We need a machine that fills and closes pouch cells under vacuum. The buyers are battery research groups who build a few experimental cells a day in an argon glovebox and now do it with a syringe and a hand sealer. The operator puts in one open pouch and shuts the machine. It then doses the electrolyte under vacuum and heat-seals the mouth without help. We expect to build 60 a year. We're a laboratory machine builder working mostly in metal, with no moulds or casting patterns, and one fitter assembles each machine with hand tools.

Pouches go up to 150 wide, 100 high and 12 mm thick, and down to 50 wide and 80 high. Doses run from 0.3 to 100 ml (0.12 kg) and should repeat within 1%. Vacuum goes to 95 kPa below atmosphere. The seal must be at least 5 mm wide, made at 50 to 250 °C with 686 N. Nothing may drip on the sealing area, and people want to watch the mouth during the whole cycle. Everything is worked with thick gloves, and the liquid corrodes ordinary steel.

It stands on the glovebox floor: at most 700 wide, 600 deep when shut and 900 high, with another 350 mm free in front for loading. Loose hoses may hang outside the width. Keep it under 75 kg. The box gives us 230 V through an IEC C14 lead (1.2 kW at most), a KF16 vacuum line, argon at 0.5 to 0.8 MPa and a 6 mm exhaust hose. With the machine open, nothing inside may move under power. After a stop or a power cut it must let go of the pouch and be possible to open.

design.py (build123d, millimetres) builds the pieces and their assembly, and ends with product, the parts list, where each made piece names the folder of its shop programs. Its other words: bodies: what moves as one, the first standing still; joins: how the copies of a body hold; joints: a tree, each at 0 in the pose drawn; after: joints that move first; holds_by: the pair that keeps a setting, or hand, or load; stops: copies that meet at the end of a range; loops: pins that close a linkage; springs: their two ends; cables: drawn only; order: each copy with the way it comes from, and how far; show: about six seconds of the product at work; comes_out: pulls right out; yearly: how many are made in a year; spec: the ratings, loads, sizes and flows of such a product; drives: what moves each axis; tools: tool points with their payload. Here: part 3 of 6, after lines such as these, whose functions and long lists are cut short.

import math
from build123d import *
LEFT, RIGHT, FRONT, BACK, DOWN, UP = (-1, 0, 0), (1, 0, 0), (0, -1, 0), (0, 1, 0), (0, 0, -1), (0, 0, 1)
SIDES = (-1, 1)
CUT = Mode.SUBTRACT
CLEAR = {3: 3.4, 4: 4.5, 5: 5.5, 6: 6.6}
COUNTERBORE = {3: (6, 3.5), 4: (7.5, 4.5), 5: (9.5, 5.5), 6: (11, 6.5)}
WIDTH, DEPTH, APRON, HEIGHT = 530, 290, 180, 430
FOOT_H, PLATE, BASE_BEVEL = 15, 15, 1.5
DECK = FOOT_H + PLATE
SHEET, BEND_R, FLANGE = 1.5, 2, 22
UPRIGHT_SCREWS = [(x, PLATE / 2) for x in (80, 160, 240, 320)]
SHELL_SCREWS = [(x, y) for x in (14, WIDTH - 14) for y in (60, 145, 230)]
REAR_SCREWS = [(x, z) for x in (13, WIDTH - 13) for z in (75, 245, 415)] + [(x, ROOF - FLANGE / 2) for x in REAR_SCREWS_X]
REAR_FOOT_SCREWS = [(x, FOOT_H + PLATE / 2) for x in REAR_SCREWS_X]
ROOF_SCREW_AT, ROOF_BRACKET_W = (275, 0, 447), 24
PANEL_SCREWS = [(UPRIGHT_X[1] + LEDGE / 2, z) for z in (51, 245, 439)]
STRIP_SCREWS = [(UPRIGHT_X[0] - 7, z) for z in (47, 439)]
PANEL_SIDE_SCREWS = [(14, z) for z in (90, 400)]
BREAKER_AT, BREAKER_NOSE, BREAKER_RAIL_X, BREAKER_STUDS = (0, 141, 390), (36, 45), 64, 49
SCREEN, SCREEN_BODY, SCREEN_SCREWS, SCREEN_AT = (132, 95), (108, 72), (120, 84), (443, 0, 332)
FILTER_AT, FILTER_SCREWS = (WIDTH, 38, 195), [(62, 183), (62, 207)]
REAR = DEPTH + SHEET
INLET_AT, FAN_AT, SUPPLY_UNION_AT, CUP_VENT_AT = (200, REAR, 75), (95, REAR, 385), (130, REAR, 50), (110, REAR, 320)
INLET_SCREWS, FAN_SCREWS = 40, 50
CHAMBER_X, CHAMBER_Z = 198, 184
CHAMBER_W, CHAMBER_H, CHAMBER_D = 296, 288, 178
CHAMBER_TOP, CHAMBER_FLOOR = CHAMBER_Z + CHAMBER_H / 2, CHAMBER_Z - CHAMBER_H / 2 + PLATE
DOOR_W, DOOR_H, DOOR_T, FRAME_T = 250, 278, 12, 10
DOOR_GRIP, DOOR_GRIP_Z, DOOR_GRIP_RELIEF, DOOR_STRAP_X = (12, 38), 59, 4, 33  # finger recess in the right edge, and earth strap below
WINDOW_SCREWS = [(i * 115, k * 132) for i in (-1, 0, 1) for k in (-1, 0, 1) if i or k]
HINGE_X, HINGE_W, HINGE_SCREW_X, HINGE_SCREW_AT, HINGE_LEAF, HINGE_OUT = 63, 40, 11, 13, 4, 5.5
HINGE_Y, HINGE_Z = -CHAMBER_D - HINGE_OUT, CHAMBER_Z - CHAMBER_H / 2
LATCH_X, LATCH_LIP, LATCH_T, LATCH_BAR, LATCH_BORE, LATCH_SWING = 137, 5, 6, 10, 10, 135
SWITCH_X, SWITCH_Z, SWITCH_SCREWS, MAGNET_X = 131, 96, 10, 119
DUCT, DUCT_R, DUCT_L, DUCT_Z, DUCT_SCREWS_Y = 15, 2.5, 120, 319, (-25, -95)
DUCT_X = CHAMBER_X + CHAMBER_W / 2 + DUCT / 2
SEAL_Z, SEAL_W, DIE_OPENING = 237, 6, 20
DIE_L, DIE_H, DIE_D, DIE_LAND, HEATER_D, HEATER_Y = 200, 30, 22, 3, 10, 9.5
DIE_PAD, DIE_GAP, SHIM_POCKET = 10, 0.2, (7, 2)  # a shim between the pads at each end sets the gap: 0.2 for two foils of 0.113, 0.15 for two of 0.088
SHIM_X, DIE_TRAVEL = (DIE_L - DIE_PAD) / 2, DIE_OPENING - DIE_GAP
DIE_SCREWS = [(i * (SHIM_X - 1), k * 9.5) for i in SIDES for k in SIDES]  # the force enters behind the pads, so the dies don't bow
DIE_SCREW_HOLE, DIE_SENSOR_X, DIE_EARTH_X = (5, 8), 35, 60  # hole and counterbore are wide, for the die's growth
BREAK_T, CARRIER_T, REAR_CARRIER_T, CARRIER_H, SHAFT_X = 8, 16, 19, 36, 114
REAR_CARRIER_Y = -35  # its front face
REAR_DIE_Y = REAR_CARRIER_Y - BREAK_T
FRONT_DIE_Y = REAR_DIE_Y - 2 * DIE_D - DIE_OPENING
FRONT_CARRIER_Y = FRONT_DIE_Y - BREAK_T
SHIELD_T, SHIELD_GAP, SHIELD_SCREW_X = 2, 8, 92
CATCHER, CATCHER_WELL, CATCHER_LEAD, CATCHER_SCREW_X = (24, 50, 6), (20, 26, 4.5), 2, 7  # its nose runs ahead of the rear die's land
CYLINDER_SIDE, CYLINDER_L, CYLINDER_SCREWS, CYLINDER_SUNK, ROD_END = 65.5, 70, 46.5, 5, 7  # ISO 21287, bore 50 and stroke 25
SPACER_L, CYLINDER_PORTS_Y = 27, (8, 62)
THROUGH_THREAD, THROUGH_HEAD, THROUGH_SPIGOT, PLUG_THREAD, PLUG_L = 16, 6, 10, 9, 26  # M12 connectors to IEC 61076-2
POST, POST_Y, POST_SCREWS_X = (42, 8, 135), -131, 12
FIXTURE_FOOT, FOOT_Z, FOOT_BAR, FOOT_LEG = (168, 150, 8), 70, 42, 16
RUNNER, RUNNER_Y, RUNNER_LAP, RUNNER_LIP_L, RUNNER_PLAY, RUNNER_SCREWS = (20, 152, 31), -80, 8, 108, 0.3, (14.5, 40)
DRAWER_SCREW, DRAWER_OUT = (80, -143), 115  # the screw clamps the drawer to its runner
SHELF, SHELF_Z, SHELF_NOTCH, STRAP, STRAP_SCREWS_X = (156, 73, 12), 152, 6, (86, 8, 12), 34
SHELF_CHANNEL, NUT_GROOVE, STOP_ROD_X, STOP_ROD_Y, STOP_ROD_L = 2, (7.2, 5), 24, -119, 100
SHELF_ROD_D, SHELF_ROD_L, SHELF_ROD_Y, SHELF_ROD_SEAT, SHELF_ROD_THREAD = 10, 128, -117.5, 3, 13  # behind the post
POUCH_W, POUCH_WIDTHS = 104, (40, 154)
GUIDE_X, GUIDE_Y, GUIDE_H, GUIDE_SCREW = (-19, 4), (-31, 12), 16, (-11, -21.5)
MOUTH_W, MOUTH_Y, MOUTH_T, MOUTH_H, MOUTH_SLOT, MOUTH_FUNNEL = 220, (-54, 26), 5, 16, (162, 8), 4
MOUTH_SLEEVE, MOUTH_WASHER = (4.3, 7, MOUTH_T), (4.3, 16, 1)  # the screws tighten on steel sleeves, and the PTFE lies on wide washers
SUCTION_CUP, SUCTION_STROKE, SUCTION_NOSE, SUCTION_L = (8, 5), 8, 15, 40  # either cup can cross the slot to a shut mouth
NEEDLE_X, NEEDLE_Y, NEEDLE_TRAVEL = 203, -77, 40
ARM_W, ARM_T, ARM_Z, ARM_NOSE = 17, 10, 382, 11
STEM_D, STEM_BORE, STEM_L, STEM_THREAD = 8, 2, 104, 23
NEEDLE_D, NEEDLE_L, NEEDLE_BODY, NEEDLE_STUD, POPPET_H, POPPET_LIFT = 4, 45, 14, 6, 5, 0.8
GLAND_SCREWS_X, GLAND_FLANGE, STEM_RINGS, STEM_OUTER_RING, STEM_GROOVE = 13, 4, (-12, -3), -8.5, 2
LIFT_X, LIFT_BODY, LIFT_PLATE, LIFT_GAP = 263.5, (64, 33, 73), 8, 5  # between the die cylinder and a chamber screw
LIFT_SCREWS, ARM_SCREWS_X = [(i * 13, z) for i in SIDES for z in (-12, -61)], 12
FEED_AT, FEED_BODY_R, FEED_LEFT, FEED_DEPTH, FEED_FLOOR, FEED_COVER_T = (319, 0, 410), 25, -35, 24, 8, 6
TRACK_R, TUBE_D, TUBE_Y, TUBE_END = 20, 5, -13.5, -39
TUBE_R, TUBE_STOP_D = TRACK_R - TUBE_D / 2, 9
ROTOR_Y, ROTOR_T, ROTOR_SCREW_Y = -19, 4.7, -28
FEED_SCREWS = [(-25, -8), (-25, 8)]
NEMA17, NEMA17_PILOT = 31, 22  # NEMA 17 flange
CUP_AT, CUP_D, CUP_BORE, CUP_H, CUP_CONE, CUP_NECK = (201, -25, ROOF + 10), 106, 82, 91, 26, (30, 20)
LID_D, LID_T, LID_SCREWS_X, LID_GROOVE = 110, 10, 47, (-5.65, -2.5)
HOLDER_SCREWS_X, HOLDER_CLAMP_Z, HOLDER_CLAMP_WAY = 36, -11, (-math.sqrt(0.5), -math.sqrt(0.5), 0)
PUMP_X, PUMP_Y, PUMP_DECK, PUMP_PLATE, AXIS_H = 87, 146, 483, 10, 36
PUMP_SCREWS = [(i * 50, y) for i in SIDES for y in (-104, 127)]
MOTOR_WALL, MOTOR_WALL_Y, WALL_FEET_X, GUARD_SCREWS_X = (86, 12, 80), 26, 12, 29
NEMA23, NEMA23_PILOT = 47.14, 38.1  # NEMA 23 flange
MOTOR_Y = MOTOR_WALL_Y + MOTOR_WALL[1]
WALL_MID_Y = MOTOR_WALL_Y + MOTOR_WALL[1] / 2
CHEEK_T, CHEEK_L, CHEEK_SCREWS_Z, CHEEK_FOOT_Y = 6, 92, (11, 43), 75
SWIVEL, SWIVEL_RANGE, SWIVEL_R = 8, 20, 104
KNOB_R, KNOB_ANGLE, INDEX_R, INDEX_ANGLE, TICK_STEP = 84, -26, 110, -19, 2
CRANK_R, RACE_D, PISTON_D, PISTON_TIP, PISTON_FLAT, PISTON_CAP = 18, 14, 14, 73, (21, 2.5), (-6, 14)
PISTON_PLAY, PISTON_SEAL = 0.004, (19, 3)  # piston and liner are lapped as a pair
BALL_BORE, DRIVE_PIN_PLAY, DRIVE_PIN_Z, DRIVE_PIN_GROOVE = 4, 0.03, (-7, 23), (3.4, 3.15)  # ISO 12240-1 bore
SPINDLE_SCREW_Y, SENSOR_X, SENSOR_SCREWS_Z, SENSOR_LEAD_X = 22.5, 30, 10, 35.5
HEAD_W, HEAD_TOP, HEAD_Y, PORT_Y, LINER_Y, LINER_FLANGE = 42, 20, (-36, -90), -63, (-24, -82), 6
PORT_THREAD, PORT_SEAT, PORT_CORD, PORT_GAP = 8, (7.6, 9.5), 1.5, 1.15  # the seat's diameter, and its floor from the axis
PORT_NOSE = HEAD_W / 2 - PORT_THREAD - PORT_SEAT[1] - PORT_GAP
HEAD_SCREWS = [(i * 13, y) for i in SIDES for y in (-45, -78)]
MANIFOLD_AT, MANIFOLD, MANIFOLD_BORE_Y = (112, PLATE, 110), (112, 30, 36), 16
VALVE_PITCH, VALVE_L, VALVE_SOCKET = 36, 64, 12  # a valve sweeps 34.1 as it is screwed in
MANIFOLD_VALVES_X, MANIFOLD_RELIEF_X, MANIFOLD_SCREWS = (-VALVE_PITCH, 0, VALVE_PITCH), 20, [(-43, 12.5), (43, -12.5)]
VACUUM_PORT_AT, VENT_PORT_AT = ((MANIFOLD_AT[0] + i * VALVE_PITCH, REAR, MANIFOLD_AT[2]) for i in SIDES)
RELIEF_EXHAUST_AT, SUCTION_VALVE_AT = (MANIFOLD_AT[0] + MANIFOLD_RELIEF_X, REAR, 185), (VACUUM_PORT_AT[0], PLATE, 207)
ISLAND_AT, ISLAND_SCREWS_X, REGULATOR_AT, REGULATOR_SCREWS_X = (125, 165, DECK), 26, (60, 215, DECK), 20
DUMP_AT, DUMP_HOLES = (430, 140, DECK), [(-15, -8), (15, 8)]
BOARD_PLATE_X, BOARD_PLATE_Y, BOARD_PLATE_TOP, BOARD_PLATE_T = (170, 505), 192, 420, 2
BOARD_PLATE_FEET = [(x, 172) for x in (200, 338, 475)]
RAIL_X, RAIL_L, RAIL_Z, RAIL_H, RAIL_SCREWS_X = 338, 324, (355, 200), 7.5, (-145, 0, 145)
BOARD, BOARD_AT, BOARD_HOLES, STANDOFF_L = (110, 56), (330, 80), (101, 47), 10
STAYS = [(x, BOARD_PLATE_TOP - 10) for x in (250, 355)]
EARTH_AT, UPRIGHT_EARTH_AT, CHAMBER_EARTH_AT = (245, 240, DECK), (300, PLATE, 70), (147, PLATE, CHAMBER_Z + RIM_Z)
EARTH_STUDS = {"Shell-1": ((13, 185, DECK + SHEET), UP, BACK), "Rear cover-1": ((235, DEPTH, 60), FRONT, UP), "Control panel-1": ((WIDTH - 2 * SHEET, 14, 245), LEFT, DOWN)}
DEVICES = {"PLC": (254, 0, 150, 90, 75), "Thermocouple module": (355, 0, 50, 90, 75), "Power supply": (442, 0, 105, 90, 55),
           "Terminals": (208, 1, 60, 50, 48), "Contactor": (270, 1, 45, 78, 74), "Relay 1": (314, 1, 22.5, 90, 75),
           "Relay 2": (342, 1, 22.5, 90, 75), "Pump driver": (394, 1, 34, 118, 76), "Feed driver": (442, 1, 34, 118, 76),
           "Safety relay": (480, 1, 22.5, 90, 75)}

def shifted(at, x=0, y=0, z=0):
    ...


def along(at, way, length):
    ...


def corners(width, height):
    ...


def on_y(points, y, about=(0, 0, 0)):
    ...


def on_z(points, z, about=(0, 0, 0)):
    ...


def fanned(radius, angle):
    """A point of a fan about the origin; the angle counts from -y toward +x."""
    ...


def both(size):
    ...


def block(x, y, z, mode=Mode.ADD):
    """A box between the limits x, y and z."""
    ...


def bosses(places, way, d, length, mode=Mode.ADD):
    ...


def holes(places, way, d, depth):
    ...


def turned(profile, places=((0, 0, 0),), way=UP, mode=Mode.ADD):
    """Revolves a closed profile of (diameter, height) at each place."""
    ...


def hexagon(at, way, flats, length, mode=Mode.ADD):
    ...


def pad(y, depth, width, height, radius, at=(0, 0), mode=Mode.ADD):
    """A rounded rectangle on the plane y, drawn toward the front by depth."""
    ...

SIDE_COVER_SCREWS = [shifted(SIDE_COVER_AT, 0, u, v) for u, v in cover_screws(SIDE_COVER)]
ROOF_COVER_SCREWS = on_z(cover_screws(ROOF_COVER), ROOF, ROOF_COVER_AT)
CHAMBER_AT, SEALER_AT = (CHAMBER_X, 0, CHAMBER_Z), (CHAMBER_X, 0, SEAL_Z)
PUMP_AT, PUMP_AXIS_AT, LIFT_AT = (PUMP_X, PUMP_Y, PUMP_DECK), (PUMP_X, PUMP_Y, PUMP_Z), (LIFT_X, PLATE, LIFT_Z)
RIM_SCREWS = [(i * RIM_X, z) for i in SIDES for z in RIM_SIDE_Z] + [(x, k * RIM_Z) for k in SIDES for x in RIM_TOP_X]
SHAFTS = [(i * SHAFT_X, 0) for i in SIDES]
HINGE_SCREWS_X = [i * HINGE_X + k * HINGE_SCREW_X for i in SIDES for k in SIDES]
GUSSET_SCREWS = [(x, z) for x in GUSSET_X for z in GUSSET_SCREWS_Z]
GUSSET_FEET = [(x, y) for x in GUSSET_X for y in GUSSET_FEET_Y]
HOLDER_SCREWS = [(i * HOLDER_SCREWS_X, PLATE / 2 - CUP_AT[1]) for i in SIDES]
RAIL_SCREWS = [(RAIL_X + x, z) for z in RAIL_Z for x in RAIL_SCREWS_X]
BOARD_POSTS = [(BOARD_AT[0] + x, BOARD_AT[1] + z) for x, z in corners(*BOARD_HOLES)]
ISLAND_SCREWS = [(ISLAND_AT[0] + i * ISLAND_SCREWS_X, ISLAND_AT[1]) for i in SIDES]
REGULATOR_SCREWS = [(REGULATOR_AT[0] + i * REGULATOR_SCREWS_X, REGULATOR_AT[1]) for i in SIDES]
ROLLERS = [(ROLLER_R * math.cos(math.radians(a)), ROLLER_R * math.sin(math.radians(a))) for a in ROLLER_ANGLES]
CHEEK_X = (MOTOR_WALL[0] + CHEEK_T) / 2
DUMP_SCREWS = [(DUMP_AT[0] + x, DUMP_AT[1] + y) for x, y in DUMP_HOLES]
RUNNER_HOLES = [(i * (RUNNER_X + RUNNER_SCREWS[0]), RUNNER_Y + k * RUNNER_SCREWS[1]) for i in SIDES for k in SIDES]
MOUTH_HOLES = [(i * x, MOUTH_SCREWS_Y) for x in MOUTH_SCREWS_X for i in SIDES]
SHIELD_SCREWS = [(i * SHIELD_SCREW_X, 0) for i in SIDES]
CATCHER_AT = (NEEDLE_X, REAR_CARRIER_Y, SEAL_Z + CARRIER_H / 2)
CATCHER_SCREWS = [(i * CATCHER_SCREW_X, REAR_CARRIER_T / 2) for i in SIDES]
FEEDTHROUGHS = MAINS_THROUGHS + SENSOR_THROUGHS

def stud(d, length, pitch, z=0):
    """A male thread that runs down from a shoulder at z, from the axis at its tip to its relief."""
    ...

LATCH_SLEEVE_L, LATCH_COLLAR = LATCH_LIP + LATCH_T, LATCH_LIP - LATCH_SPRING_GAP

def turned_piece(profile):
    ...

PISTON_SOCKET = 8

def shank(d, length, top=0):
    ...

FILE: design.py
def make_heater():
    """With its lead at a right angle."""
    with BuildPart() as part:
        bosses([(0, 0, 0)], LEFT, HEATER_D - 0.06, DIE_L)
        bosses([(0, 0, 0)], RIGHT, 12, 5)
        bosses([(2.5, 0, 0)], UP, 4.5, 14)
    return part.part


def make_thermocouple():
    with BuildPart() as part:
        turned([*shank(4, 6), (4, 12), (0, 12)])
        hexagon((0, 0, 0), UP, 7, 4)
    return part.part


def make_cut_out():
    return turned_piece([*shank(4, 6), (15, 0), (15, 4), (13, 4), (13, 11), (0, 11)])


def make_feedthrough():
    """Its contacts are sealed in glass, and end in an M12 socket on each side; they aren't drawn"""
    inner, outer = -PLATE - THROUGH_SPIGOT, THROUGH_HEAD + THROUGH_SPIGOT
    with BuildPart() as part:
        turned([(0, inner), (12, inner), (12, -PLATE), (THROUGH_THREAD, -PLATE), (THROUGH_THREAD, 0), (12, 0), (12, outer), (0, outer)])
        hexagon((0, 0, 0), UP, 24, THROUGH_HEAD)
        turned([(16.6, 0), (20.6, 0), (20.6, 1.15), (16.6, 1.15)], mode=CUT)
        holes([(0, 0, inner)], UP, 8.2, PLUG_THREAD)
        holes([(0, 0, outer)], DOWN, 8.2, PLUG_THREAD)
    return part.part


def make_through_plug():
    """Only its coupling ring turns, not the leads; the two are drawn as one"""
    return turned_piece([(0, 1), (8, 1), (8, PLUG_THREAD), (12, PLUG_THREAD), (12, 0), (15, 0), (15, 12), (13, 12), (13, PLUG_L), (0, PLUG_L)])


def make_duct_bush():
    with BuildPart() as part:
        pad(0, 5, DUCT - 2 * SHEET, DUCT - 2 * SHEET, DUCT_R - SHEET)
        holes([(0, 0, 0)], FRONT, 3.2, 5)
    return part.part


def make_lead_bush():
    return turned_piece([(3.2, -PLATE), (8, -PLATE), (8, 0), (12, 0), (12, 2), (3.2, 2)])


def make_lift_body():
    """A guided cylinder with its reed switches and push-in ports."""
    width, deep, long = LIFT_BODY
    with BuildPart() as part:
        block(both(width), (0, deep), (-long, 0))
        holes([(i * 23, deep / 2, 0) for i in SIDES], DOWN, 10.08, long)
        holes([(0, deep / 2, 0)], DOWN, 8.08, 10)
        holes([(0, deep / 2, -10)], DOWN, 16, NEEDLE_TRAVEL + 8)
        holes(on_y(LIFT_SCREWS, 0), BACK, CLEAR[4], deep)
        bosses([(0, deep, z) for z in (-16, -54)], BACK, 10, 14)
        for z in (-28, -68):
            block((width / 2, width / 2 + 4), (14, 19), (z, z + 20))
    return part.part


def make_lift_slide():
    y, plate = LIFT_BODY[1] / 2, LIFT_GAP + NEEDLE_TRAVEL
    with BuildPart() as part:
        block(both(62), (y - 12, y + 12), (plate, plate + LIFT_PLATE))
        bosses([(i * 23, y, plate) for i in SIDES], DOWN, 10, 78)
        bosses([(0, y, plate)], DOWN, 8, plate + 12)
        bosses([(0, y, -10)], DOWN, 15.92, 8)
        holes([(i * ARM_SCREWS_X, y, plate) for i in SIDES], UP, 4, LIFT_PLATE)
    return part.part


POPPET_BAR = NEEDLE_L - 6


def make_needle():
    """Origin: the point of its poppet, which shuts the tube at its very end; the poppet's spring lies in the body, and isn't drawn"""
    body, floor, top = NEEDLE_L - NEEDLE_BODY, POPPET_BAR - POPPET_LIFT, NEEDLE_L + NEEDLE_STUD
    with BuildPart() as part:
        hexagon((0, 0, NEEDLE_L), DOWN, 6, NEEDLE_BODY)
        turned([(0, POPPET_H), (3.8, POPPET_H), (NEEDLE_D, POPPET_H + 1), (NEEDLE_D, body), (5, body), (5, top), (0, top)])
        turned([(0, POPPET_H), (3.6, POPPET_H), (3, POPPET_H + 0.5), (3, floor), (4.6, floor), (4.6, NEEDLE_L - 2), (STEM_BORE, NEEDLE_L - 1), (STEM_BORE, top), (0, top)], mode=CUT)
    return part.part


def make_needle_poppet():
    """Its cone parts the foils; the bar on its stem ends the lift."""
    with BuildPart() as part:
        turned([(0, 0), (0.8, 0.2), (3.6, POPPET_H), (3, POPPET_H + 0.5), (0.8, POPPET_H + 1), (0.8, POPPET_BAR + 1), (0, POPPET_BAR + 1)])
        block(both(4.2), both(0.8), (POPPET_BAR, POPPET_BAR + 1))
    return part.part


SUCTION_SEAT = MOUTH_Y[1] - MOUTH_SLOT[1] / 2
SUCTION_PISTON, SUCTION_PORT = (SUCTION_L - 7, SUCTION_L - 4), (13, SUCTION_L - 5)


def make_suction_cylinder():
    """Vacuum drives its rod out, and draws it back as soon as the cup holds. Axis along z, from the cup's lip."""
    nose = SUCTION_SEAT - SUCTION_NOSE
    with BuildPart() as part:
        turned([(0, nose), (10, nose), (10, SUCTION_SEAT), (12, SUCTION_SEAT), (12, SUCTION_L), (0, SUCTION_L)])
        hexagon((0, 0, SUCTION_SEAT), UP, 12, 5)
        bosses([(0, 0, SUCTION_PORT[1])], RIGHT, 8, SUCTION_PORT[0])
        holes([(0, 0, nose)], UP, 4.06, SUCTION_PISTON[0] - nose)
        holes([(0, 0, SUCTION_PISTON[1])], DOWN, 8.06, SUCTION_PISTON[1] - SUCTION_PISTON[0] + SUCTION_STROKE)
    return part.part


def make_suction_rod():
    low, high = SUCTION_PISTON
    return turned_piece([(2, 2), (4, 2), (4, low), (8, low), (8, high), (2, high)])


def make_suction_cup():
    d, high = SUCTION_CUP
    return turned_piece([(d - 0.8, 0), (d, 0), (6, 2), (6, high), (3.9, high), (3.9, 2), (2, 2), (2, 1.4)])


def stepper_case(side, length, pilot, shaft, screws, screw):
    """The flange is the plane y = 0, and the shaft points to the front."""
    with BuildSketch(Plane.XZ) as section:
        Rectangle(side, side)
        chamfer(section.vertices(), side / 14)
    extrude(section.sketch, length, dir=BACK)
    bosses([(0, 0, 0)], FRONT, pilot - 0.06, 1.8)
    holes([(0, -2, 0)], BACK, shaft + 0.06, length - 4)
    holes([(0, 10, 0)], BACK, 0.55 * side + 0.6, length - 22)
    holes(on_y(corners(screws, screws), 0), BACK, screw, 2.5 * screw)


def make_stepper_rotor(side, length, shaft, out):
    with BuildPart() as part:
        bosses([(0, -out, 0)], BACK, shaft, out + length - 7)
        bosses([(0, 10.1, 0)], BACK, 0.55 * side, length - 22.2)
        block(both(shaft), (-out, -8), (shaft / 2 - 0.5, shaft), CUT)
    return part.part


PUMP_MOTOR, FEED_MOTOR = (60, 96), (42, 48)
MOTOR_GLAND, MOTOR_GLAND_L, ENCODER_PLUG = (7, 60, 58), 26, (10, 80, 36)


def make_pump_motor():
    """With terminal box and encoder plug."""
    with BuildPart() as part:
        with BuildSketch(Plane.YZ.offset(-9)):
            Polygon((1, 29), (60, 29), (58, 72), (10, 72), align=None)
        extrude(amount=33)
        fillet(part.edges().filter_by_position(Axis.Z, 30, 72), 4)
        stepper_case(*PUMP_MOTOR, NEMA23_PILOT, 10, NEMA23, 4)
        bosses([MOTOR_GLAND], FRONT, 20, 5)
        holes([MOTOR_GLAND], FRONT, 16, 10)
        turned([(0, 0), (20, 0), (20, 20), (27, 20), (27, 27), (24, 27), (24, 30), (27, 30), (27, 36), (23, 38), (17, 38), (17, 35), (0, 35)], [ENCODER_PLUG], LEFT)
    return part.part


def make_motor_gland():
    with BuildPart() as part:
        turned([(6, -8), (16, -8), (16, 10), (19, 10), (19, MOTOR_GLAND_L - 4), (12, MOTOR_GLAND_L), (6, MOTOR_GLAND_L)])
        for z, high in ((0, 5), (10, 9)):
            hexagon((0, 0, z), UP, 20, high)
        holes([(0, 0, 0)], UP, 6, MOTOR_GLAND_L)
    return part.part


def make_feed_motor():
    with BuildPart() as part:
        stepper_case(*FEED_MOTOR, NEMA17_PILOT, 5, NEMA17, 3)
        block(both(16), (36, 46), (-27, -20))
    return part.part


def make_feed_tube():
    """Its two bonded stops bear on the housing, so that the rollers don't draw it along."""
    with BuildPart() as part:
        with BuildLine(Plane.XZ) as course:
            Line((TUBE_END, TUBE_R), (0, TUBE_R))
            ThreePointArc((0, TUBE_R), (TUBE_R, 0), (0, -TUBE_R))
            Line((0, -TUBE_R), (TUBE_END, -TUBE_R))
        with BuildSketch(Plane((TUBE_END, 0, TUBE_R), z_dir=RIGHT)):
            Circle(TUBE_D / 2)
            Circle(TUBE_D / 2 - 1, mode=CUT)
        sweep(path=course.wire())
        stop = FEED_LEFT - TUBE_END
        turned([(TUBE_D - 1, 0), (TUBE_STOP_D, 0), (TUBE_STOP_D, stop), (TUBE_D - 1, stop)], [(TUBE_END, 0, k * TUBE_R) for k in SIDES], RIGHT)
    return part.part


def make_liner():
    """Axis along y, with a port and an O-ring's seat to each side, an O-ring groove in its end, and the lip seal's seat at the rear."""
    rear, front = LINER_Y
    flange = front + LINER_FLANGE
    with BuildPart() as part:
        turned([(PISTON_D, front), (17, front), (17, front + 1.5), (22.8, front + 1.5), (22.8, front), (28, front), (28, flange), (23.96, flange),
                (23.96, rear - 0.5), (23, rear), (PISTON_SEAL[0], rear), (PISTON_SEAL[0], rear - PISTON_SEAL[1]), (PISTON_D, rear - PISTON_SEAL[1])], way=BACK)
        holes([(-15, PORT_Y, 0)], RIGHT, 4, 30)
        for i in SIDES:
            holes([(i * PORT_SEAT[1], PORT_Y, 0)], (i, 0, 0), PORT_SEAT[0], 5)
    return part.part


def make_piston():
    """Axis along y; the flat opens one port at a time, and both are shut for 9 degrees at each dead centre."""
    with BuildPart() as part:
        bosses([(0, -PISTON_CAP[1], 0)], FRONT, PISTON_D - PISTON_PLAY, PISTON_TIP - PISTON_CAP[1])
        bosses([(0, -PISTON_CAP[1], 0)], BACK, 9.94, PISTON_SOCKET)
        block((-PISTON_D, -PISTON_FLAT[1]), (-PISTON_TIP, PISTON_FLAT[0] - PISTON_TIP), both(PISTON_D), CUT)
    return part.part


def make_ball_race():
    with BuildPart() as part:
        Cylinder(RACE_D / 2, 4)
        Sphere(5.03, mode=CUT)
    return part.part


def make_ball():
    with BuildPart() as part:
        Sphere(5)
        Cylinder(6, 7, mode=Mode.INTERSECT)
        Cylinder(BALL_BORE / 2, 10, mode=CUT)
    return part.part


def make_turn_sensor():
    with BuildPart() as part:
        block((-5, 9), (-32, 0), both(10))
        pad(0, 3, 9, 2 * SENSOR_SCREWS_Z + 8, 2)
        holes([(0, 0, k * SENSOR_SCREWS_Z) for k in SIDES], FRONT, CLEAR[3], 3)
    return part.part


def make_shoulder_screw():
    with BuildPart() as part:
        turned([*stud(6, 9, 1, -6), (9.96, -6), (9.96, 0), (16, 0), (16, 3), (0, 3)])
        hexagon((0, 0, 3), DOWN, 5, 3, CUT)
    return part.part


def fitting_body(thread, length, flats, high, bore, nose=0):
    turned([(0, -length - nose), (0.7 * thread, -length - nose), (0.7 * thread, 0.01 - length), (thread, 0.01 - length), (thread, 0), (0.75 * flats, 0), (0.75 * flats, high), (0, high)])
    hexagon((0, 0, 0), UP, flats, 0.3 * high)
    holes([(0, 0, high)], DOWN, bore, high + length + nose)


def make_fitting(thread, length, flats, high, bore, nose=0):
    """A straight tube fitting with its union nut; the thread points to -z."""
    with BuildPart() as part:
        fitting_body(thread, length, flats, high, bore, nose)
        hexagon((0, 0, 0.65 * high), UP, 0.85 * flats, 0.35 * high)
        holes([(0, 0, high)], DOWN, bore, high)
    return part.part


def make_lid_inlet():
    with BuildPart() as part:
        turned([*shank(10, 9), (9, 0), (9, 30), (0, 30)])
        hexagon((0, 0, 0), UP, 15, 16)
        hexagon((0, 0, 30), DOWN, 11, 8)
        holes([(0, 0, -9)], UP, 3, 39)
    return part.part


ELBOW_AT, ELBOW_H = 21, 23


def make_elbow():
    """Axis along x; the elbow swivels on its tightened stud, and the tube leaves upward."""
    nose = PORT_THREAD + PORT_NOSE
    with BuildPart() as part:
        turned([(0, -nose), (7, -nose), (7, -PORT_THREAD), (10, -PORT_THREAD), (10, 0), (11, 0), (11, ELBOW_AT + 8), (0, ELBOW_AT + 8)], way=RIGHT)
        hexagon((0, 0, 0), RIGHT, 14, 6)
        bosses([(ELBOW_AT, 0, 0)], UP, 7, ELBOW_H)
        hexagon((ELBOW_AT, 0, ELBOW_H), DOWN, 9, 9)
        holes([(-nose, 0, 0)], RIGHT, 3, nose + ELBOW_AT + 1.5)
        holes([(ELBOW_AT, 0, 0)], UP, 3, ELBOW_H)
    return part.part


def make_plug():
    with BuildPart() as part:
        turned([*shank(10, 8), (0, 0)])
        hexagon((0, 0, 0), UP, 13, 8)
    return part.part


def make_bulkhead(hose, d):
    with BuildPart() as part:
        turned([(hose, -18), (d, -18), (d, 10), (hose, 10)])
        hexagon((0, 0, 0), UP, d + 3, 4)
        holes([(0, 0, 0)], UP, hose, 4)
    return part.part


def make_vacuum_port():
    """ISO 2861 KF16 flange outside, push-in socket for 10 mm tube inside."""
    with BuildPart() as part:
        hexagon((0, 0, 0), UP, 26, 5)
        turned([(0, -26), (17, -26), (17, -12), (20, -12), (20, 22), (30, 23.5), (30, 26), (0, 26)])
        turned([(0, -26), (10, -26), (10, -8), (8, -8), (8, 10), (16, 14), (16, 23.5), (17.2, 23.5), (17.2, 26), (0, 26)], mode=CUT)
    return part.part


def make_supply_union():
    with BuildPart() as part:
        block(both(16), (0, 3), (0, 20))
        block(both(16), (0, 20), both(16))
        bosses([(-22, 11, 0)], RIGHT, 14, 44)
        holes([(-22, 11, 0)], RIGHT, 6, 44)
        holes([(0, 0, 14)], BACK, CLEAR[4], 3)
    return part.part


def make_gas_valve(hose):
    """Axis along z; the hose pushes in at the top."""
    top = VALVE_L - VALVE_SOCKET
    with BuildPart() as part:
        turned([*shank(10, 7), (14, 0), (14, top), (hose + 7, top), (hose + 7, VALVE_L), (hose, VALVE_L), (hose, top), (0, top)])
        hexagon((0, 0, 0), UP, 17, 6)
        block(both(22), both(22), (8, 22))
        block(both(22), both(26), (22, top))
    return part.part


SUCTION_SWITCH, SUCTION_VENT = (19, 0, 15), (0, 17, 16)


def make_suction_valve():
    """With a vacuum switch on the cups' side of its seat, and a third port that joins the cups to the chamber."""
    with BuildPart() as part:
        add(make_gas_valve(6))
        block((0, SUCTION_SWITCH[0]), both(10), (8, 22))
        bosses([SUCTION_VENT], FRONT, 9, SUCTION_VENT[1])
        holes([SUCTION_VENT], FRONT, 4, 6)
    return part.part


SUCTION_TEE_L, SUCTION_TEE_BRANCH, VACUUM_TEE_L, VACUUM_TEE_BRANCH = 28, (16, 0, 12), 36, (0, -20, 13)


def make_suction_tee():
    """The body swivels on its tightened stud."""
    with BuildPart() as part:
        turned([*shank(10, 7), (10, SUCTION_TEE_L), (0, SUCTION_TEE_L)])
        hexagon((0, 0, 0), UP, 14, 5)
        bosses([SUCTION_TEE_BRANCH], LEFT, 10, SUCTION_TEE_BRANCH[0])
        holes([SUCTION_TEE_BRANCH], LEFT, 4, SUCTION_TEE_BRANCH[0])
        holes([(0, 0, -7)], UP, 4, SUCTION_TEE_L + 7)
    return part.part


def make_vacuum_tee():
    """Its stem pushes into the vacuum valve's socket."""
    with BuildPart() as part:
        turned([(0, -VALVE_SOCKET), (10, -VALVE_SOCKET), (10, 2), (17, 2), (17, VACUUM_TEE_L), (0, VACUUM_TEE_L)])
        bosses([VACUUM_TEE_BRANCH], BACK, 12, -VACUUM_TEE_BRANCH[1])
        holes([VACUUM_TEE_BRANCH], BACK, 6, -VACUUM_TEE_BRANCH[1])
        holes([(0, 0, VACUUM_TEE_L)], DOWN, 10, VALVE_SOCKET)
        holes([(0, 0, VACUUM_TEE_L)], DOWN, 8, VACUUM_TEE_L + VALVE_SOCKET)
    return part.part


def make_relief_valve():
    with BuildPart() as part:
        turned([*shank(10, 8), (16, 0), (16, 30), (12, 32), (6, 32), (6, 20), (0, 20)])
        hexagon((0, 0, 0), UP, 17, 6)
    return part.part


def make_transmitter():
    with BuildPart() as part:
        turned([*shank(14, 10), (22, 0), (22, 48), (12, 52), (12, 62), (0, 62)])
        hexagon((0, 0, 0), UP, 22, 9)
    return part.part


ISLAND_PORT_Z = 62


def make_valve_island():
    with BuildPart() as part:
        block(both(64), both(44), (0, 22))
        for i in SIDES:
            block((i * 1, i * 19), (-35, 30), (22, 49))
            block((i * 2, i * 18), (30, 56), (24, 52))
            bosses([(i * 10, y, 49) for y in (-12, 12)], UP, 11, ISLAND_PORT_Z - 49)
        bosses([(0, -22, 11)], FRONT, 12, 16)
        bosses([(-32, 12, 11)], LEFT, 12, 16)
        holes([(i * ISLAND_SCREWS_X, 0, 0) for i in SIDES], UP, CLEAR[4], 22)
    return part.part


DUMP_PORTS, DUMP_H = {4: (32, 0, 11), 6: (-34, 0, 11)}, 56  # each hose's socket


def make_dump_valve():
    """Without current it shuts off the supply and vents the valve island through its silencer."""
    with BuildPart() as part:
        block(both(40), both(28), (0, 22))
        block(both(20), both(22), (22, DUMP_H))
        for (hose, at), way in zip(DUMP_PORTS.items(), (LEFT, RIGHT)):
            bosses([at], way, hose + 6, 16)
            holes([at], way, hose, 12)
        bosses([(0, -14, 11)], FRONT, 9, 18)
        holes(on_z(DUMP_HOLES, 0), UP, CLEAR[4], 22)
    return part.part


def make_backfill_regulator():
    with BuildPart() as part:
        block(both(50), both(20), (0, 3))
        turned([(0, 0), (28, 0), (28, 34), (20, 38), (20, 44), (26, 44), (26, 62), (0, 62)])
        bosses([(0, -30, 18)], BACK, 12, 60)
        holes([(i * REGULATOR_SCREWS_X, 0, 0) for i in SIDES], UP, CLEAR[4], 3)
    return part.part


FILTER_X, FILTER_OUT = 18, (34, 0, 30)

def make_filter_regulator():
    with BuildPart() as part:
        block((0, 3), (-14, 30), both(36))
        block((0, FILTER_X + 14), both(30), (-12, 36))
        turned([(0, -56), (8, -56), (8, -50), (28, -48), (28, 36), (24, 36), (24, 46), (0, 46)], [(FILTER_X, 0, 0)])
        bosses([FILTER_OUT], LEFT, 9, 6)
        bosses([(FILTER_X, 15, 20)], BACK, 12, 16)
        holes([(0, y - FILTER_AT[1], z - FILTER_AT[2]) for y, z in FILTER_SCREWS], RIGHT, CLEAR[4], 3)
    return part.part


def make_rail(length, screws):
    """EN 60715 top hat rail 35 x 7.5, along x; its lips face +y."""
    with BuildPart() as part:
        block(both(length), (0, RAIL_H), both(27))
        block(both(length), (RAIL_H - 1, RAIL_H), both(35))
        block(both(length), (1, RAIL_H), both(25), CUT)
        holes([(x, 0, 0) for x in screws], BACK, CLEAR[4], 1)
    return part.part


def rail_case(width, height, depth, nose=45, shoulder=0.72):
    """A case that snaps on the rail; its back is the plane y = 0, with terminals along its top and bottom."""
    block(both(width), (0, shoulder * depth), both(height))
    block(both(width), (0, depth), both(min(nose, height - 20)))
    for k in SIDES:
        block(both(width), (-3, 0), (k * 17.5, k * 19))
        block(both(width), (-3, -1), (k * 17, k * 19))
        count = int(width // 11)
        holes([((n - (count - 1) / 2) * 10, shoulder * depth, k * (height / 2 - 5)) for n in range(count)], FRONT, 5, 4)


def make_device(name):
    with BuildPart() as part:
        rail_case(*DEVICES[name][2:], nose=DEVICES[name][3] - 24)
    return part.part


def make_breaker():
    with BuildPart() as part:
        rail_case(BREAKER_NOSE[0], 80, BREAKER_RAIL_X + 8, BREAKER_NOSE[1])
        bosses([(-BREAKER_NOSE[0] / 2, BREAKER_RAIL_X + 5, 0)], RIGHT, 14, BREAKER_NOSE[0])
    return part.part


def make_breaker_toggle():
    with BuildPart() as part:
        block(both(BREAKER_NOSE[0] - 2), (5, 12), (1, 8))
        for i in SIDES:
            block((i * 5, i * 13), (0, 8), (-1, 4))
    return part.part


def make_screen():
    with BuildPart() as part:
        pad(0, 10, *SCREEN, 2)
        chamfer(part.faces().sort_by(Axis.Y)[0].edges(), 1)
        pad(-9.5, 1, SCREEN[0] - 10, 64, 1, mode=CUT)
        pad(-8, 2, 96, 58, 1, mode=CUT)
        pad(32, 32, *SCREEN_BODY, 2)
        holes(on_y(corners(*SCREEN_SCREWS), 0), FRONT, 3, 7)
    return part.part


def make_screen_glass():
    with BuildPart() as part:
        pad(0, 2, 96, 58, 1)
        pad(-1.5, 1, 66, 41, 0.5, mode=CUT)
    return part.part


def make_stop_button():
    return turned_piece([(0, -16), (22, -16), (22, 0), (29, 0), (29, 10), (24, 12), (24, 16), (40, 17), (40, 27), (36, 30), (20, 32), (0, 32.5)])


def make_reset_button():
    return turned_piece([(0, -16), (22, -16), (22, 0), (28, 0), (28, 4), (25, 5), (25, 20), (22, 24), (12, 26), (0, 26.5)])


def make_contact_block():
    """Screws onto a button's M22 barrel behind the panel."""
    with BuildPart() as part:
        bosses([(0, 0, 0)], UP, 29, 8)
        block(both(30), both(36), (8, 44))
        holes([(0, 0, 0)], UP, 22, 18)
    return part.part


def make_mains_inlet():
    with BuildPart() as part:
        pad(3, 3, 48, 35, 5)
        pad(0, 28, 27.4, 31.4, 2)
        pad(3, 16, 24, 17, 2, (0, 5), CUT)
        holes([(i * INLET_SCREWS / 2, 0, 0) for i in SIDES], BACK, CLEAR[3], 3)
    return part.part


def make_fan():
    with BuildPart() as part:
        pad(0, 20, 60, 60, 4)
        holes([(0, 0, 0)], FRONT, 56, 20)
        bosses([(0, -2, 0)], FRONT, 26, 18)
        block(both(58), (-20, -17), both(4))
        block(both(4), (-20, -17), both(58))
        holes(on_y(corners(FAN_SCREWS, FAN_SCREWS), 0), FRONT, 4, 20)
    return part.part


def make_earth_lug():
    with BuildPart() as part:
        block(both(36), both(8), (0, 1))
        for i in SIDES:
            bosses([(i * 18, 0, 3)], (-i, 0, 0), 5.6, 10)
        holes([(0, 0, 0)], UP, 4.3, 1)
    return part.part


WASHER_T, LUG_T, LUG_REACH, LUG_H = 0.8, 1, 9, 12


def make_ring_lug():
    """Its barrel stands off the face."""
    with BuildPart() as part:
        block((-4, LUG_REACH + 2), both(8), (0, LUG_T))
        bosses([(LUG_REACH, 0, 0)], UP, 3.8, LUG_H)
        holes([(0, 0, 0)], UP, 4.3, LUG_T)
    return part.part


STRAP_LUG_L, STRAP_LUG_D = 15, 3.8


def make_strap_lug():
    """Its barrel lies along the face."""
    with BuildPart() as part:
        block((-4, STRAP_LUG_L - 6), both(8), (0, LUG_T))
        bosses([(STRAP_LUG_L, 0, STRAP_LUG_D / 2 + 0.1)], LEFT, STRAP_LUG_D, 8)
        holes([(0, 0, 0)], UP, 4.3, LUG_T)
    return part.part


def make_stud():
    return turned_piece([(0, 0), (4, 0), (4, 9.5), (3.1, 10), (0, 10)])


# ---------------------------------------------------------------- places

HEAD = Pos(PUMP_AXIS_AT) * Rot(0, 0, SWIVEL)
DOOR_AT = shifted(CHAMBER_AT, y=-CHAMBER_D)
LATCH_AT = shifted(DOOR_AT, LATCH_X)
GLAND_AT = (NEEDLE_X, NEEDLE_Y, CHAMBER_TOP)
LID_AT = shifted(CUP_AT, z=CUP_H)
BALL_AT = shifted(PUMP_AXIS_AT, z=CRANK_R)
FOOT_TOP = FOOT_Z + FIXTURE_FOOT[2]
SHELF_TOP = SHELF_Z + SHELF[2]
GUIDES = [(CHAMBER_X + i * POUCH_W / 2, NEEDLE_Y, SHELF_TOP - SHELF_CHANNEL) for i in SIDES]
GUIDE_SCREWS = [(CHAMBER_X + i * (POUCH_W / 2 + GUIDE_SCREW[0]), NEEDLE_Y + GUIDE_SCREW[1]) for i in SIDES]
MOUTH_AT = (CHAMBER_X, NEEDLE_Y, SEAL_Z - CARRIER_H / 2)
MOUTH_SEATS = on_z(MOUTH_HOLES, MOUTH_AT[2] - MOUTH_T, MOUTH_AT)
SUCTION_LIPS = [(shifted(MOUTH_AT, 0, way[1] * MOUTH_SLOT[1] / 2, -MOUTH_H / 2), way) for way in (BACK, FRONT)]
SUCTION_PLACES = [Plane(at, x_dir=LEFT, z_dir=way).location for at, way in SUCTION_LIPS]
SUCTION_TEE_AT = shifted(SUCTION_VALVE_AT, y=-PLATE)
SHELF_ROD_AT = (CHAMBER_X, SHELF_ROD_Y, FOOT_TOP - SHELF_ROD_SEAT)
SHIELD_Y = FRONT_CARRIER_Y - CARRIER_T - SHIELD_GAP
STRAP_AT = (CHAMBER_X, POST_Y - POST[1] / 2, SHELF_Z + SHELF[2] / 2)
CYLINDER_AT = shifted(SEALER_AT, y=PLATE + SPACER_L)
MOTOR_AT = shifted(PUMP_AXIS_AT, y=MOTOR_Y)
SENSOR_AT = shifted(PUMP_AXIS_AT, SENSOR_X, MOTOR_WALL_Y)
HINGES = [(CHAMBER_X + i * HINGE_X, HINGE_Y, HINGE_Z) for i in SIDES]
DIE_PLACES = [Pos(shifted(SEALER_AT, y=REAR_DIE_Y)), Pos(shifted(SEALER_AT, y=FRONT_DIE_Y)) * Rot(0, 0, 180)]


def on_dies(x, y, z):
    """That point of the rear and of the front die; the two are fitted out alike."""
    return [tuple((place * Pos(x, y, z)).position) for place in DIE_PLACES]


THERMOCOUPLES, CUT_OUTS = (on_dies(i * DIE_SENSOR_X, -HEATER_Y, DIE_H / 2) for i in SIDES)
SHIM_SCREWS = on_dies(SHIM_X, -DIE_D - DIE_GAP, 0)
PLUGS_IN = [shifted(at, y=PLUG_THREAD - THROUGH_SPIGOT - PLATE) for at in FEEDTHROUGHS]
PLUGS_OUT = [shifted(at, y=THROUGH_HEAD + THROUGH_SPIGOT - PLUG_THREAD) for at in FEEDTHROUGHS]
BREAKER_RAIL_AT = shifted(BREAKER_AT, SHEET + BREAKER_RAIL_X + RAIL_H - SHEET)
RAIL_FACE = BOARD_PLATE_Y + RAIL_H
BOARD_Y = BOARD_PLATE_Y - BOARD_PLATE_T + STANDOFF_L
VALVES = [shifted(MANIFOLD_AT, x, MANIFOLD[1]) for x in MANIFOLD_VALVES_X]
RELIEF_AT = shifted(MANIFOLD_AT, MANIFOLD_RELIEF_X, MANIFOLD_BORE_Y, MANIFOLD[2] / 2)
CUP_RETURN_AT, CUP_RETURN_H = shifted(MANIFOLD_AT, MANIFOLD_VALVES_X[0], MANIFOLD_BORE_Y, MANIFOLD[2] / 2), 14
EARTHS = [*EARTH_STUDS.values(), (UPRIGHT_EARTH_AT, BACK, UP), (CHAMBER_EARTH_AT, BACK, UP)]
DIE_EARTHS = [(at, UP, lie) for at, lie in zip(on_dies(DIE_EARTH_X, -HEATER_Y, DIE_H / 2), (RIGHT, LEFT))]
DOOR_EARTHS = [(shifted(DOOR_AT, -DOOR_STRAP_X, -DOOR_T / 2, -DOOR_H / 2), DOWN, RIGHT), ((CHAMBER_X + DOOR_STRAP_X, HINGE_Y + HINGE_SCREW_AT, HINGE_Z), DOWN, LEFT)]
ALL_EARTHS = EARTHS + DIE_EARTHS + DOOR_EARTHS
EXHAUSTS = [VENT_PORT_AT, RELIEF_EXHAUST_AT]
VACUUM_TEE_AT = shifted(VALVES[0], y=VALVE_L)
TRANSMITTER_AT = shifted(MANIFOLD_AT, MANIFOLD[0] / 2, MANIFOLD_BORE_Y)
ROLLER_PLACES = on_y(ROLLERS, ROTOR_Y + 0.5, FEED_AT)
TURN_OVER, TURN_ROUND, UPEND, LAY_BACK = Rot(0, 180, 0), Rot(0, 0, 180), Rot(90, 0, 0), Rot(-90, 0, 0)


def on_head(x, y, z):
    return tuple((HEAD * Pos(x, y, z)).position)


def device_at(name):
    x, rail = DEVICES[name][:2]
    return (x, RAIL_FACE, RAIL_Z[rail])


HEAD_RIGHT, HEAD_FRONT = (*fanned(1, SWIVEL + 90), 0), (*fanned(1, SWIVEL), 0)
HEAD_LEFT, HEAD_BACK = along((0, 0, 0), HEAD_RIGHT, -1), along((0, 0, 0), HEAD_FRONT, -1)
KNOB_AT = shifted(PUMP_AT, *fanned(KNOB_R, KNOB_ANGLE), PUMP_PLATE)
SUNK = {d: COUNTERBORE[d][1] for d in COUNTERBORE}

# Set screws, latch and swivel screws, stem screw, needle rod, push rod, shelf rod and guide shafts go in with thread locker, and fittings and needle with PTFE tape; neither is drawn
# Each kind of screw: standard, thread, length, the side that it is driven from, and where its heads bear
SCREWS = {
    "Upright screw": ("ISO4762", 6, 20, DOWN, on_z(UPRIGHT_SCREWS, FOOT_H + SUNK[6])),
    "Gusset foot screw": ("ISO4762", 5, 20, DOWN, on_z(GUSSET_FEET, FOOT_H + SUNK[5])),
    "Gusset screw": ("ISO4762", 4, 20, FRONT, on_y(GUSSET_SCREWS, SUNK[4])),
    "Shell screw": ("DIN923 shoulder screw", 4, 5, UP, on_z(SHELL_SCREWS, DECK)),
    "Roof screw": ("ISO4762", 5, 16, FRONT, [shifted(ROOF_SCREW_AT, y=SUNK[5])]),
    "Panel screw": ("ISO7380", 3, 8, FRONT, on_y(PANEL_SCREWS, 0)),
    "Strip screw": ("ISO7380", 3, 6, FRONT, on_y(STRIP_SCREWS, 0)),
    "Panel side screw": ("ISO7380", 4, 8, RIGHT, [(WIDTH, y, z) for y, z in PANEL_SIDE_SCREWS]),
    "Rear cover screw": ("ISO7380", 4, 8, BACK, on_y(REAR_SCREWS, REAR)),
    "Rear foot screw": ("ISO7380", 4, 10, BACK, on_y(REAR_FOOT_SCREWS, REAR)),
    "Side cover screw": ("ISO7380", 3, 6, LEFT, [shifted(at, -SHEET) for at in SIDE_COVER_SCREWS]),
    "Roof cover screw": ("ISO7380", 3, 6, UP, [shifted(at, z=SHEET) for at in ROOF_COVER_SCREWS]),
    "Screen screw": ("ISO7380", 3, 6, BACK, on_y(corners(*SCREEN_SCREWS), SHEET, SCREEN_AT)),
    "Fan screw": ("ISO7380", 4, 12, BACK, on_y(corners(FAN_SCREWS, FAN_SCREWS), REAR, FAN_AT)),
    "Inlet screw": ("ISO7380", 3, 8, BACK, [shifted(INLET_AT, i * INLET_SCREWS / 2, 3) for i in SIDES]),
    "Union screw": ("ISO7380", 4, 8, BACK, [shifted(SUPPLY_UNION_AT, 0, 3, 14)]),
    "Filter screw": ("ISO7380", 4, 8, RIGHT, [(WIDTH + 3, y, z) for y, z in FILTER_SCREWS]),
    "Breaker rail screw": ("ISO7380", 4, 6, LEFT, [shifted(BREAKER_RAIL_AT, -1, i * 14) for i in SIDES]),
    "Plate screw": ("ISO4762", 5, 10, UP, on_z(BOARD_PLATE_FEET, DECK + BOARD_PLATE_T)),
    "Rail screw": ("ISO7380", 4, 6, BACK, on_y(RAIL_SCREWS, BOARD_PLATE_Y + 1)),
    "Board screw": ("ISO7380", 3, 6, BACK, on_y(BOARD_POSTS, BOARD_Y + 1.6)),
    "Stay screw": ("ISO4762", 5, 10, BACK, on_y(STAYS, BOARD_PLATE_Y)),
    "Earth screw": ("ISO4762", 4, 10, UP, [shifted(EARTH_AT, z=WASHER_T + LUG_T)]),
    "Upright earth screw": ("ISO4762", 4, 8, BACK, [shifted(UPRIGHT_EARTH_AT, y=WASHER_T + LUG_T)]),
    "Die earth screw": ("ISO4762", 4, 8, UP, [shifted(at, z=WASHER_T + LUG_T) for at, _, _ in DIE_EARTHS]),
    "Chamber earth screw": ("ISO4762", 4, 25, BACK, [shifted(CHAMBER_EARTH_AT, y=WASHER_T + LUG_T)]),
    "Door earth screw": ("ISO7380", 4, 8, DOWN, [shifted(at, z=-WASHER_T - LUG_T) for at, _, _ in DOOR_EARTHS]),
    "Island screw": ("ISO4762", 4, 30, UP, on_z(ISLAND_SCREWS, DECK + 22)),
    "Dump valve screw": ("ISO4762", 4, 30, UP, on_z(DUMP_SCREWS, DECK + 22)),
    "Regulator screw": ("ISO4762", 4, 12, UP, on_z(REGULATOR_SCREWS, DECK + 3)),
    "Manifold screw": ("ISO4762", 4, 35, BACK, on_y(MANIFOLD_SCREWS, PLATE + MANIFOLD[1] - SUNK[4], MANIFOLD_AT)),
    "Chamber screw": ("ISO4762", 4, 25, BACK, on_y(RIM_SCREWS, PLATE, CHAMBER_AT)),
    "Window screw": ("ISO4762", 4, 16, FRONT, on_y(WINDOW_SCREWS, DOOR_AT[1] - DOOR_T - FRAME_T + SUNK[4], DOOR_AT)),
    "Door hinge screw": ("ISO10642", 4, 10, BACK, [(CHAMBER_X + x, -CHAMBER_D, HINGE_Z + HINGE_SCREW_AT) for x in HINGE_SCREWS_X]),
    "Chamber hinge screw": ("ISO10642", 4, 12, DOWN, [(CHAMBER_X + x, HINGE_Y + HINGE_SCREW_AT, HINGE_Z - HINGE_LEAF) for x in HINGE_SCREWS_X]),
    "Latch screw": ("ISO4762", 5, 20, FRONT, [shifted(LATCH_AT, y=-LATCH_SLEEVE_L - 2)]),
    "Switch screw": ("ISO4762", 3, 8, FRONT, [shifted(DOOR_AT, SWITCH_X, SUNK[3] - 7, SWITCH_Z + k * SWITCH_SCREWS) for k in SIDES]),
    "Duct screw": ("ISO7380", 3, 8, RIGHT, [(DUCT_X - DUCT / 2 + SHEET, y, DUCT_Z) for y in DUCT_SCREWS_Y]),
    "Cylinder screw": ("ISO4762", 6, 100, BACK, on_y(corners(CYLINDER_SCREWS, CYLINDER_SCREWS), CYLINDER_AT[1] + CYLINDER_L - CYLINDER_SUNK, SEALER_AT)),
    "Push rod screw": ("ISO4762", 6, 20, FRONT, [shifted(SEALER_AT, y=REAR_CARRIER_Y + SUNK[6])]),
    "Rear die screw": ("ISO4762", 4, 30, FRONT, on_y(DIE_SCREWS, REAR_DIE_Y - DIE_D + DIE_LAND + SUNK[4], SEALER_AT)),
    "Front die screw": ("ISO4762", 4, 30, BACK, on_y(DIE_SCREWS, FRONT_DIE_Y + DIE_D - DIE_LAND - SUNK[4], SEALER_AT)),
    "Heater screw": ("ISO4026", 4, 10, DOWN, on_dies(0, -HEATER_Y, 0.03 - HEATER_D / 2 - 10)),
    "Rear shim screw": ("ISO7380", 3, 6, FRONT, SHIM_SCREWS[:1]),
    "Front shim screw": ("ISO7380", 3, 6, BACK, SHIM_SCREWS[1:]),
    "Catcher screw": ("ISO7380", 3, 12, UP, on_z(CATCHER_SCREWS, CATCHER_AT[2] + CATCHER[2], CATCHER_AT)),
    "Shield screw": ("ISO4017", 4, 16, FRONT, on_y(SHIELD_SCREWS, SHIELD_Y - SHIELD_T, SEALER_AT)),
    "Shaft screw": ("ISO4017", 6, 25, FRONT, on_y(SHAFTS, FRONT_CARRIER_Y - CARRIER_T - 1.6, SEALER_AT)),
    "Shaft root screw": ("ISO4762", 6, 20, BACK, on_y(SHAFTS, PLATE + 1, SEALER_AT)),
    "Mouth screw": ("ISO7380", 4, 12, DOWN, [shifted(at, z=-MOUTH_WASHER[2]) for at in MOUTH_SEATS]),
    "Runner screw": ("ISO4762", 4, 40, UP, on_z(RUNNER_HOLES, CHAMBER_FLOOR + RUNNER[2], CHAMBER_AT)),
    "Drawer screw": ("DIN464 thumb screw", 4, 10, UP, on_z([DRAWER_SCREW], FOOT_Z + 10, CHAMBER_AT)),
    "Post screw": ("ISO4762", 4, 12, DOWN, [(CHAMBER_X + i * POST_SCREWS_X, POST_Y, FOOT_Z + SUNK[4]) for i in SIDES]),
    "Shelf rod screw": ("ISO10642", 5, 16, DOWN, [(*SHELF_ROD_AT[:2], FOOT_Z)]),
    "Strap screw": ("DIN464 thumb screw", 5, 20, FRONT, [shifted(STRAP_AT, i * STRAP_SCREWS_X, -STRAP[1]) for i in SIDES]),
    "Guide screw": ("DIN464 thumb screw", 4, 25, UP, on_z(GUIDE_SCREWS, SHELF_TOP - SHELF_CHANNEL + GUIDE_H)),
    "Gland screw": ("ISO7380", 3, 10, UP, [shifted(GLAND_AT, i * GLAND_SCREWS_X, 0, GLAND_FLANGE) for i in SIDES]),
    "Lift screw": ("ISO4762", 4, 40, BACK, on_y(LIFT_SCREWS, PLATE + LIFT_BODY[1], LIFT_AT)),
    "Arm screw": ("ISO4762", 4, 16, UP, [(LIFT_X + i * ARM_SCREWS_X, PLATE + LIFT_BODY[1] / 2, ARM_Z + ARM_T) for i in SIDES]),
    "Stem screw": ("ISO4762", 4, 8, FRONT, [(NEEDLE_X, NEEDLE_Y - STEM_D / 2 - 8, ARM_Z + ARM_T / 2)]),
    "Feed motor screw": ("ISO4762", 3, 16, FRONT, on_y(corners(NEMA17, NEMA17), SUNK[3], FEED_AT)),
    "Feed cover screw": ("ISO4762", 3, 35, FRONT, on_y(FEED_SCREWS, SUNK[3] - FEED_DEPTH - FEED_COVER_T, FEED_AT)),
    "Rotor screw": ("ISO4026", 3, 5, UP, [shifted(FEED_AT, 0, ROTOR_SCREW_Y, 2 + 5)]),
    "Holder screw": ("ISO4762", 5, 20, UP, on_z(HOLDER_SCREWS, CUP_AT[2], CUP_AT)),
    "Cup screw": ("DIN316 wing screw", 4, 10, HOLDER_CLAMP_WAY, [along(shifted(CUP_AT, z=HOLDER_CLAMP_Z), HOLDER_CLAMP_WAY, (CUP_NECK[0] - 0.1) / 2 + 10)]),
    "Lid screw": ("DIN316 wing screw", 4, 20, UP, [shifted(LID_AT, i * LID_SCREWS_X, 0, LID_T) for i in SIDES]),
    "Pump screw": ("ISO4762", 4, 25, UP, on_z(PUMP_SCREWS, PUMP_DECK - SUNK[4], PUMP_AT)),
    "Wall screw": ("ISO4762", 5, 12, DOWN, [shifted(PUMP_AT, i * WALL_FEET_X, WALL_MID_Y, SUNK[5] - PUMP_PLATE) for i in SIDES]),
    "Cheek foot screw": ("ISO4762", 3, 12, DOWN, [shifted(PUMP_AT, i * CHEEK_X, CHEEK_FOOT_Y, SUNK[3] - PUMP_PLATE) for i in SIDES]),
    "Left cheek screw": ("ISO7380", 3, 10, LEFT, [shifted(PUMP_AT, -CHEEK_X - CHEEK_T / 2, WALL_MID_Y, z) for z in CHEEK_SCREWS_Z]),
    "Right cheek screw": ("ISO7380", 3, 10, RIGHT, [shifted(PUMP_AT, CHEEK_X + CHEEK_T / 2, WALL_MID_Y, z) for z in CHEEK_SCREWS_Z]),
    "Pump motor screw": ("ISO4762", 4, 16, FRONT, on_y(corners(NEMA23, NEMA23), PUMP_Y + MOTOR_WALL_Y + SUNK[4], PUMP_AXIS_AT)),
    "Spindle screw": ("ISO4026", 4, 6, UP, [shifted(PUMP_AXIS_AT, 0, SPINDLE_SCREW_Y, 4.5 + 6)]),
    "Pin screw": ("ISO4026", 3, 6, HEAD_LEFT, [on_head(-DRIVE_PIN_GROOVE[0] / 2 - 6, 0, 0)]),
    "Sensor screw": ("ISO7380", 3, 8, FRONT, [shifted(SENSOR_AT, 0, -3, k * SENSOR_SCREWS_Z) for k in SIDES]),
    "Guard screw": ("ISO4762", 3, 6, UP, [shifted(PUMP_AT, i * GUARD_SCREWS_X, WALL_MID_Y, MOTOR_WALL[2] + SHEET) for i in SIDES]),
    "Head screw": ("ISO4762", 4, 12, DOWN, [on_head(x, y, SUNK[4] - AXIS_H) for x, y in HEAD_SCREWS]),
}
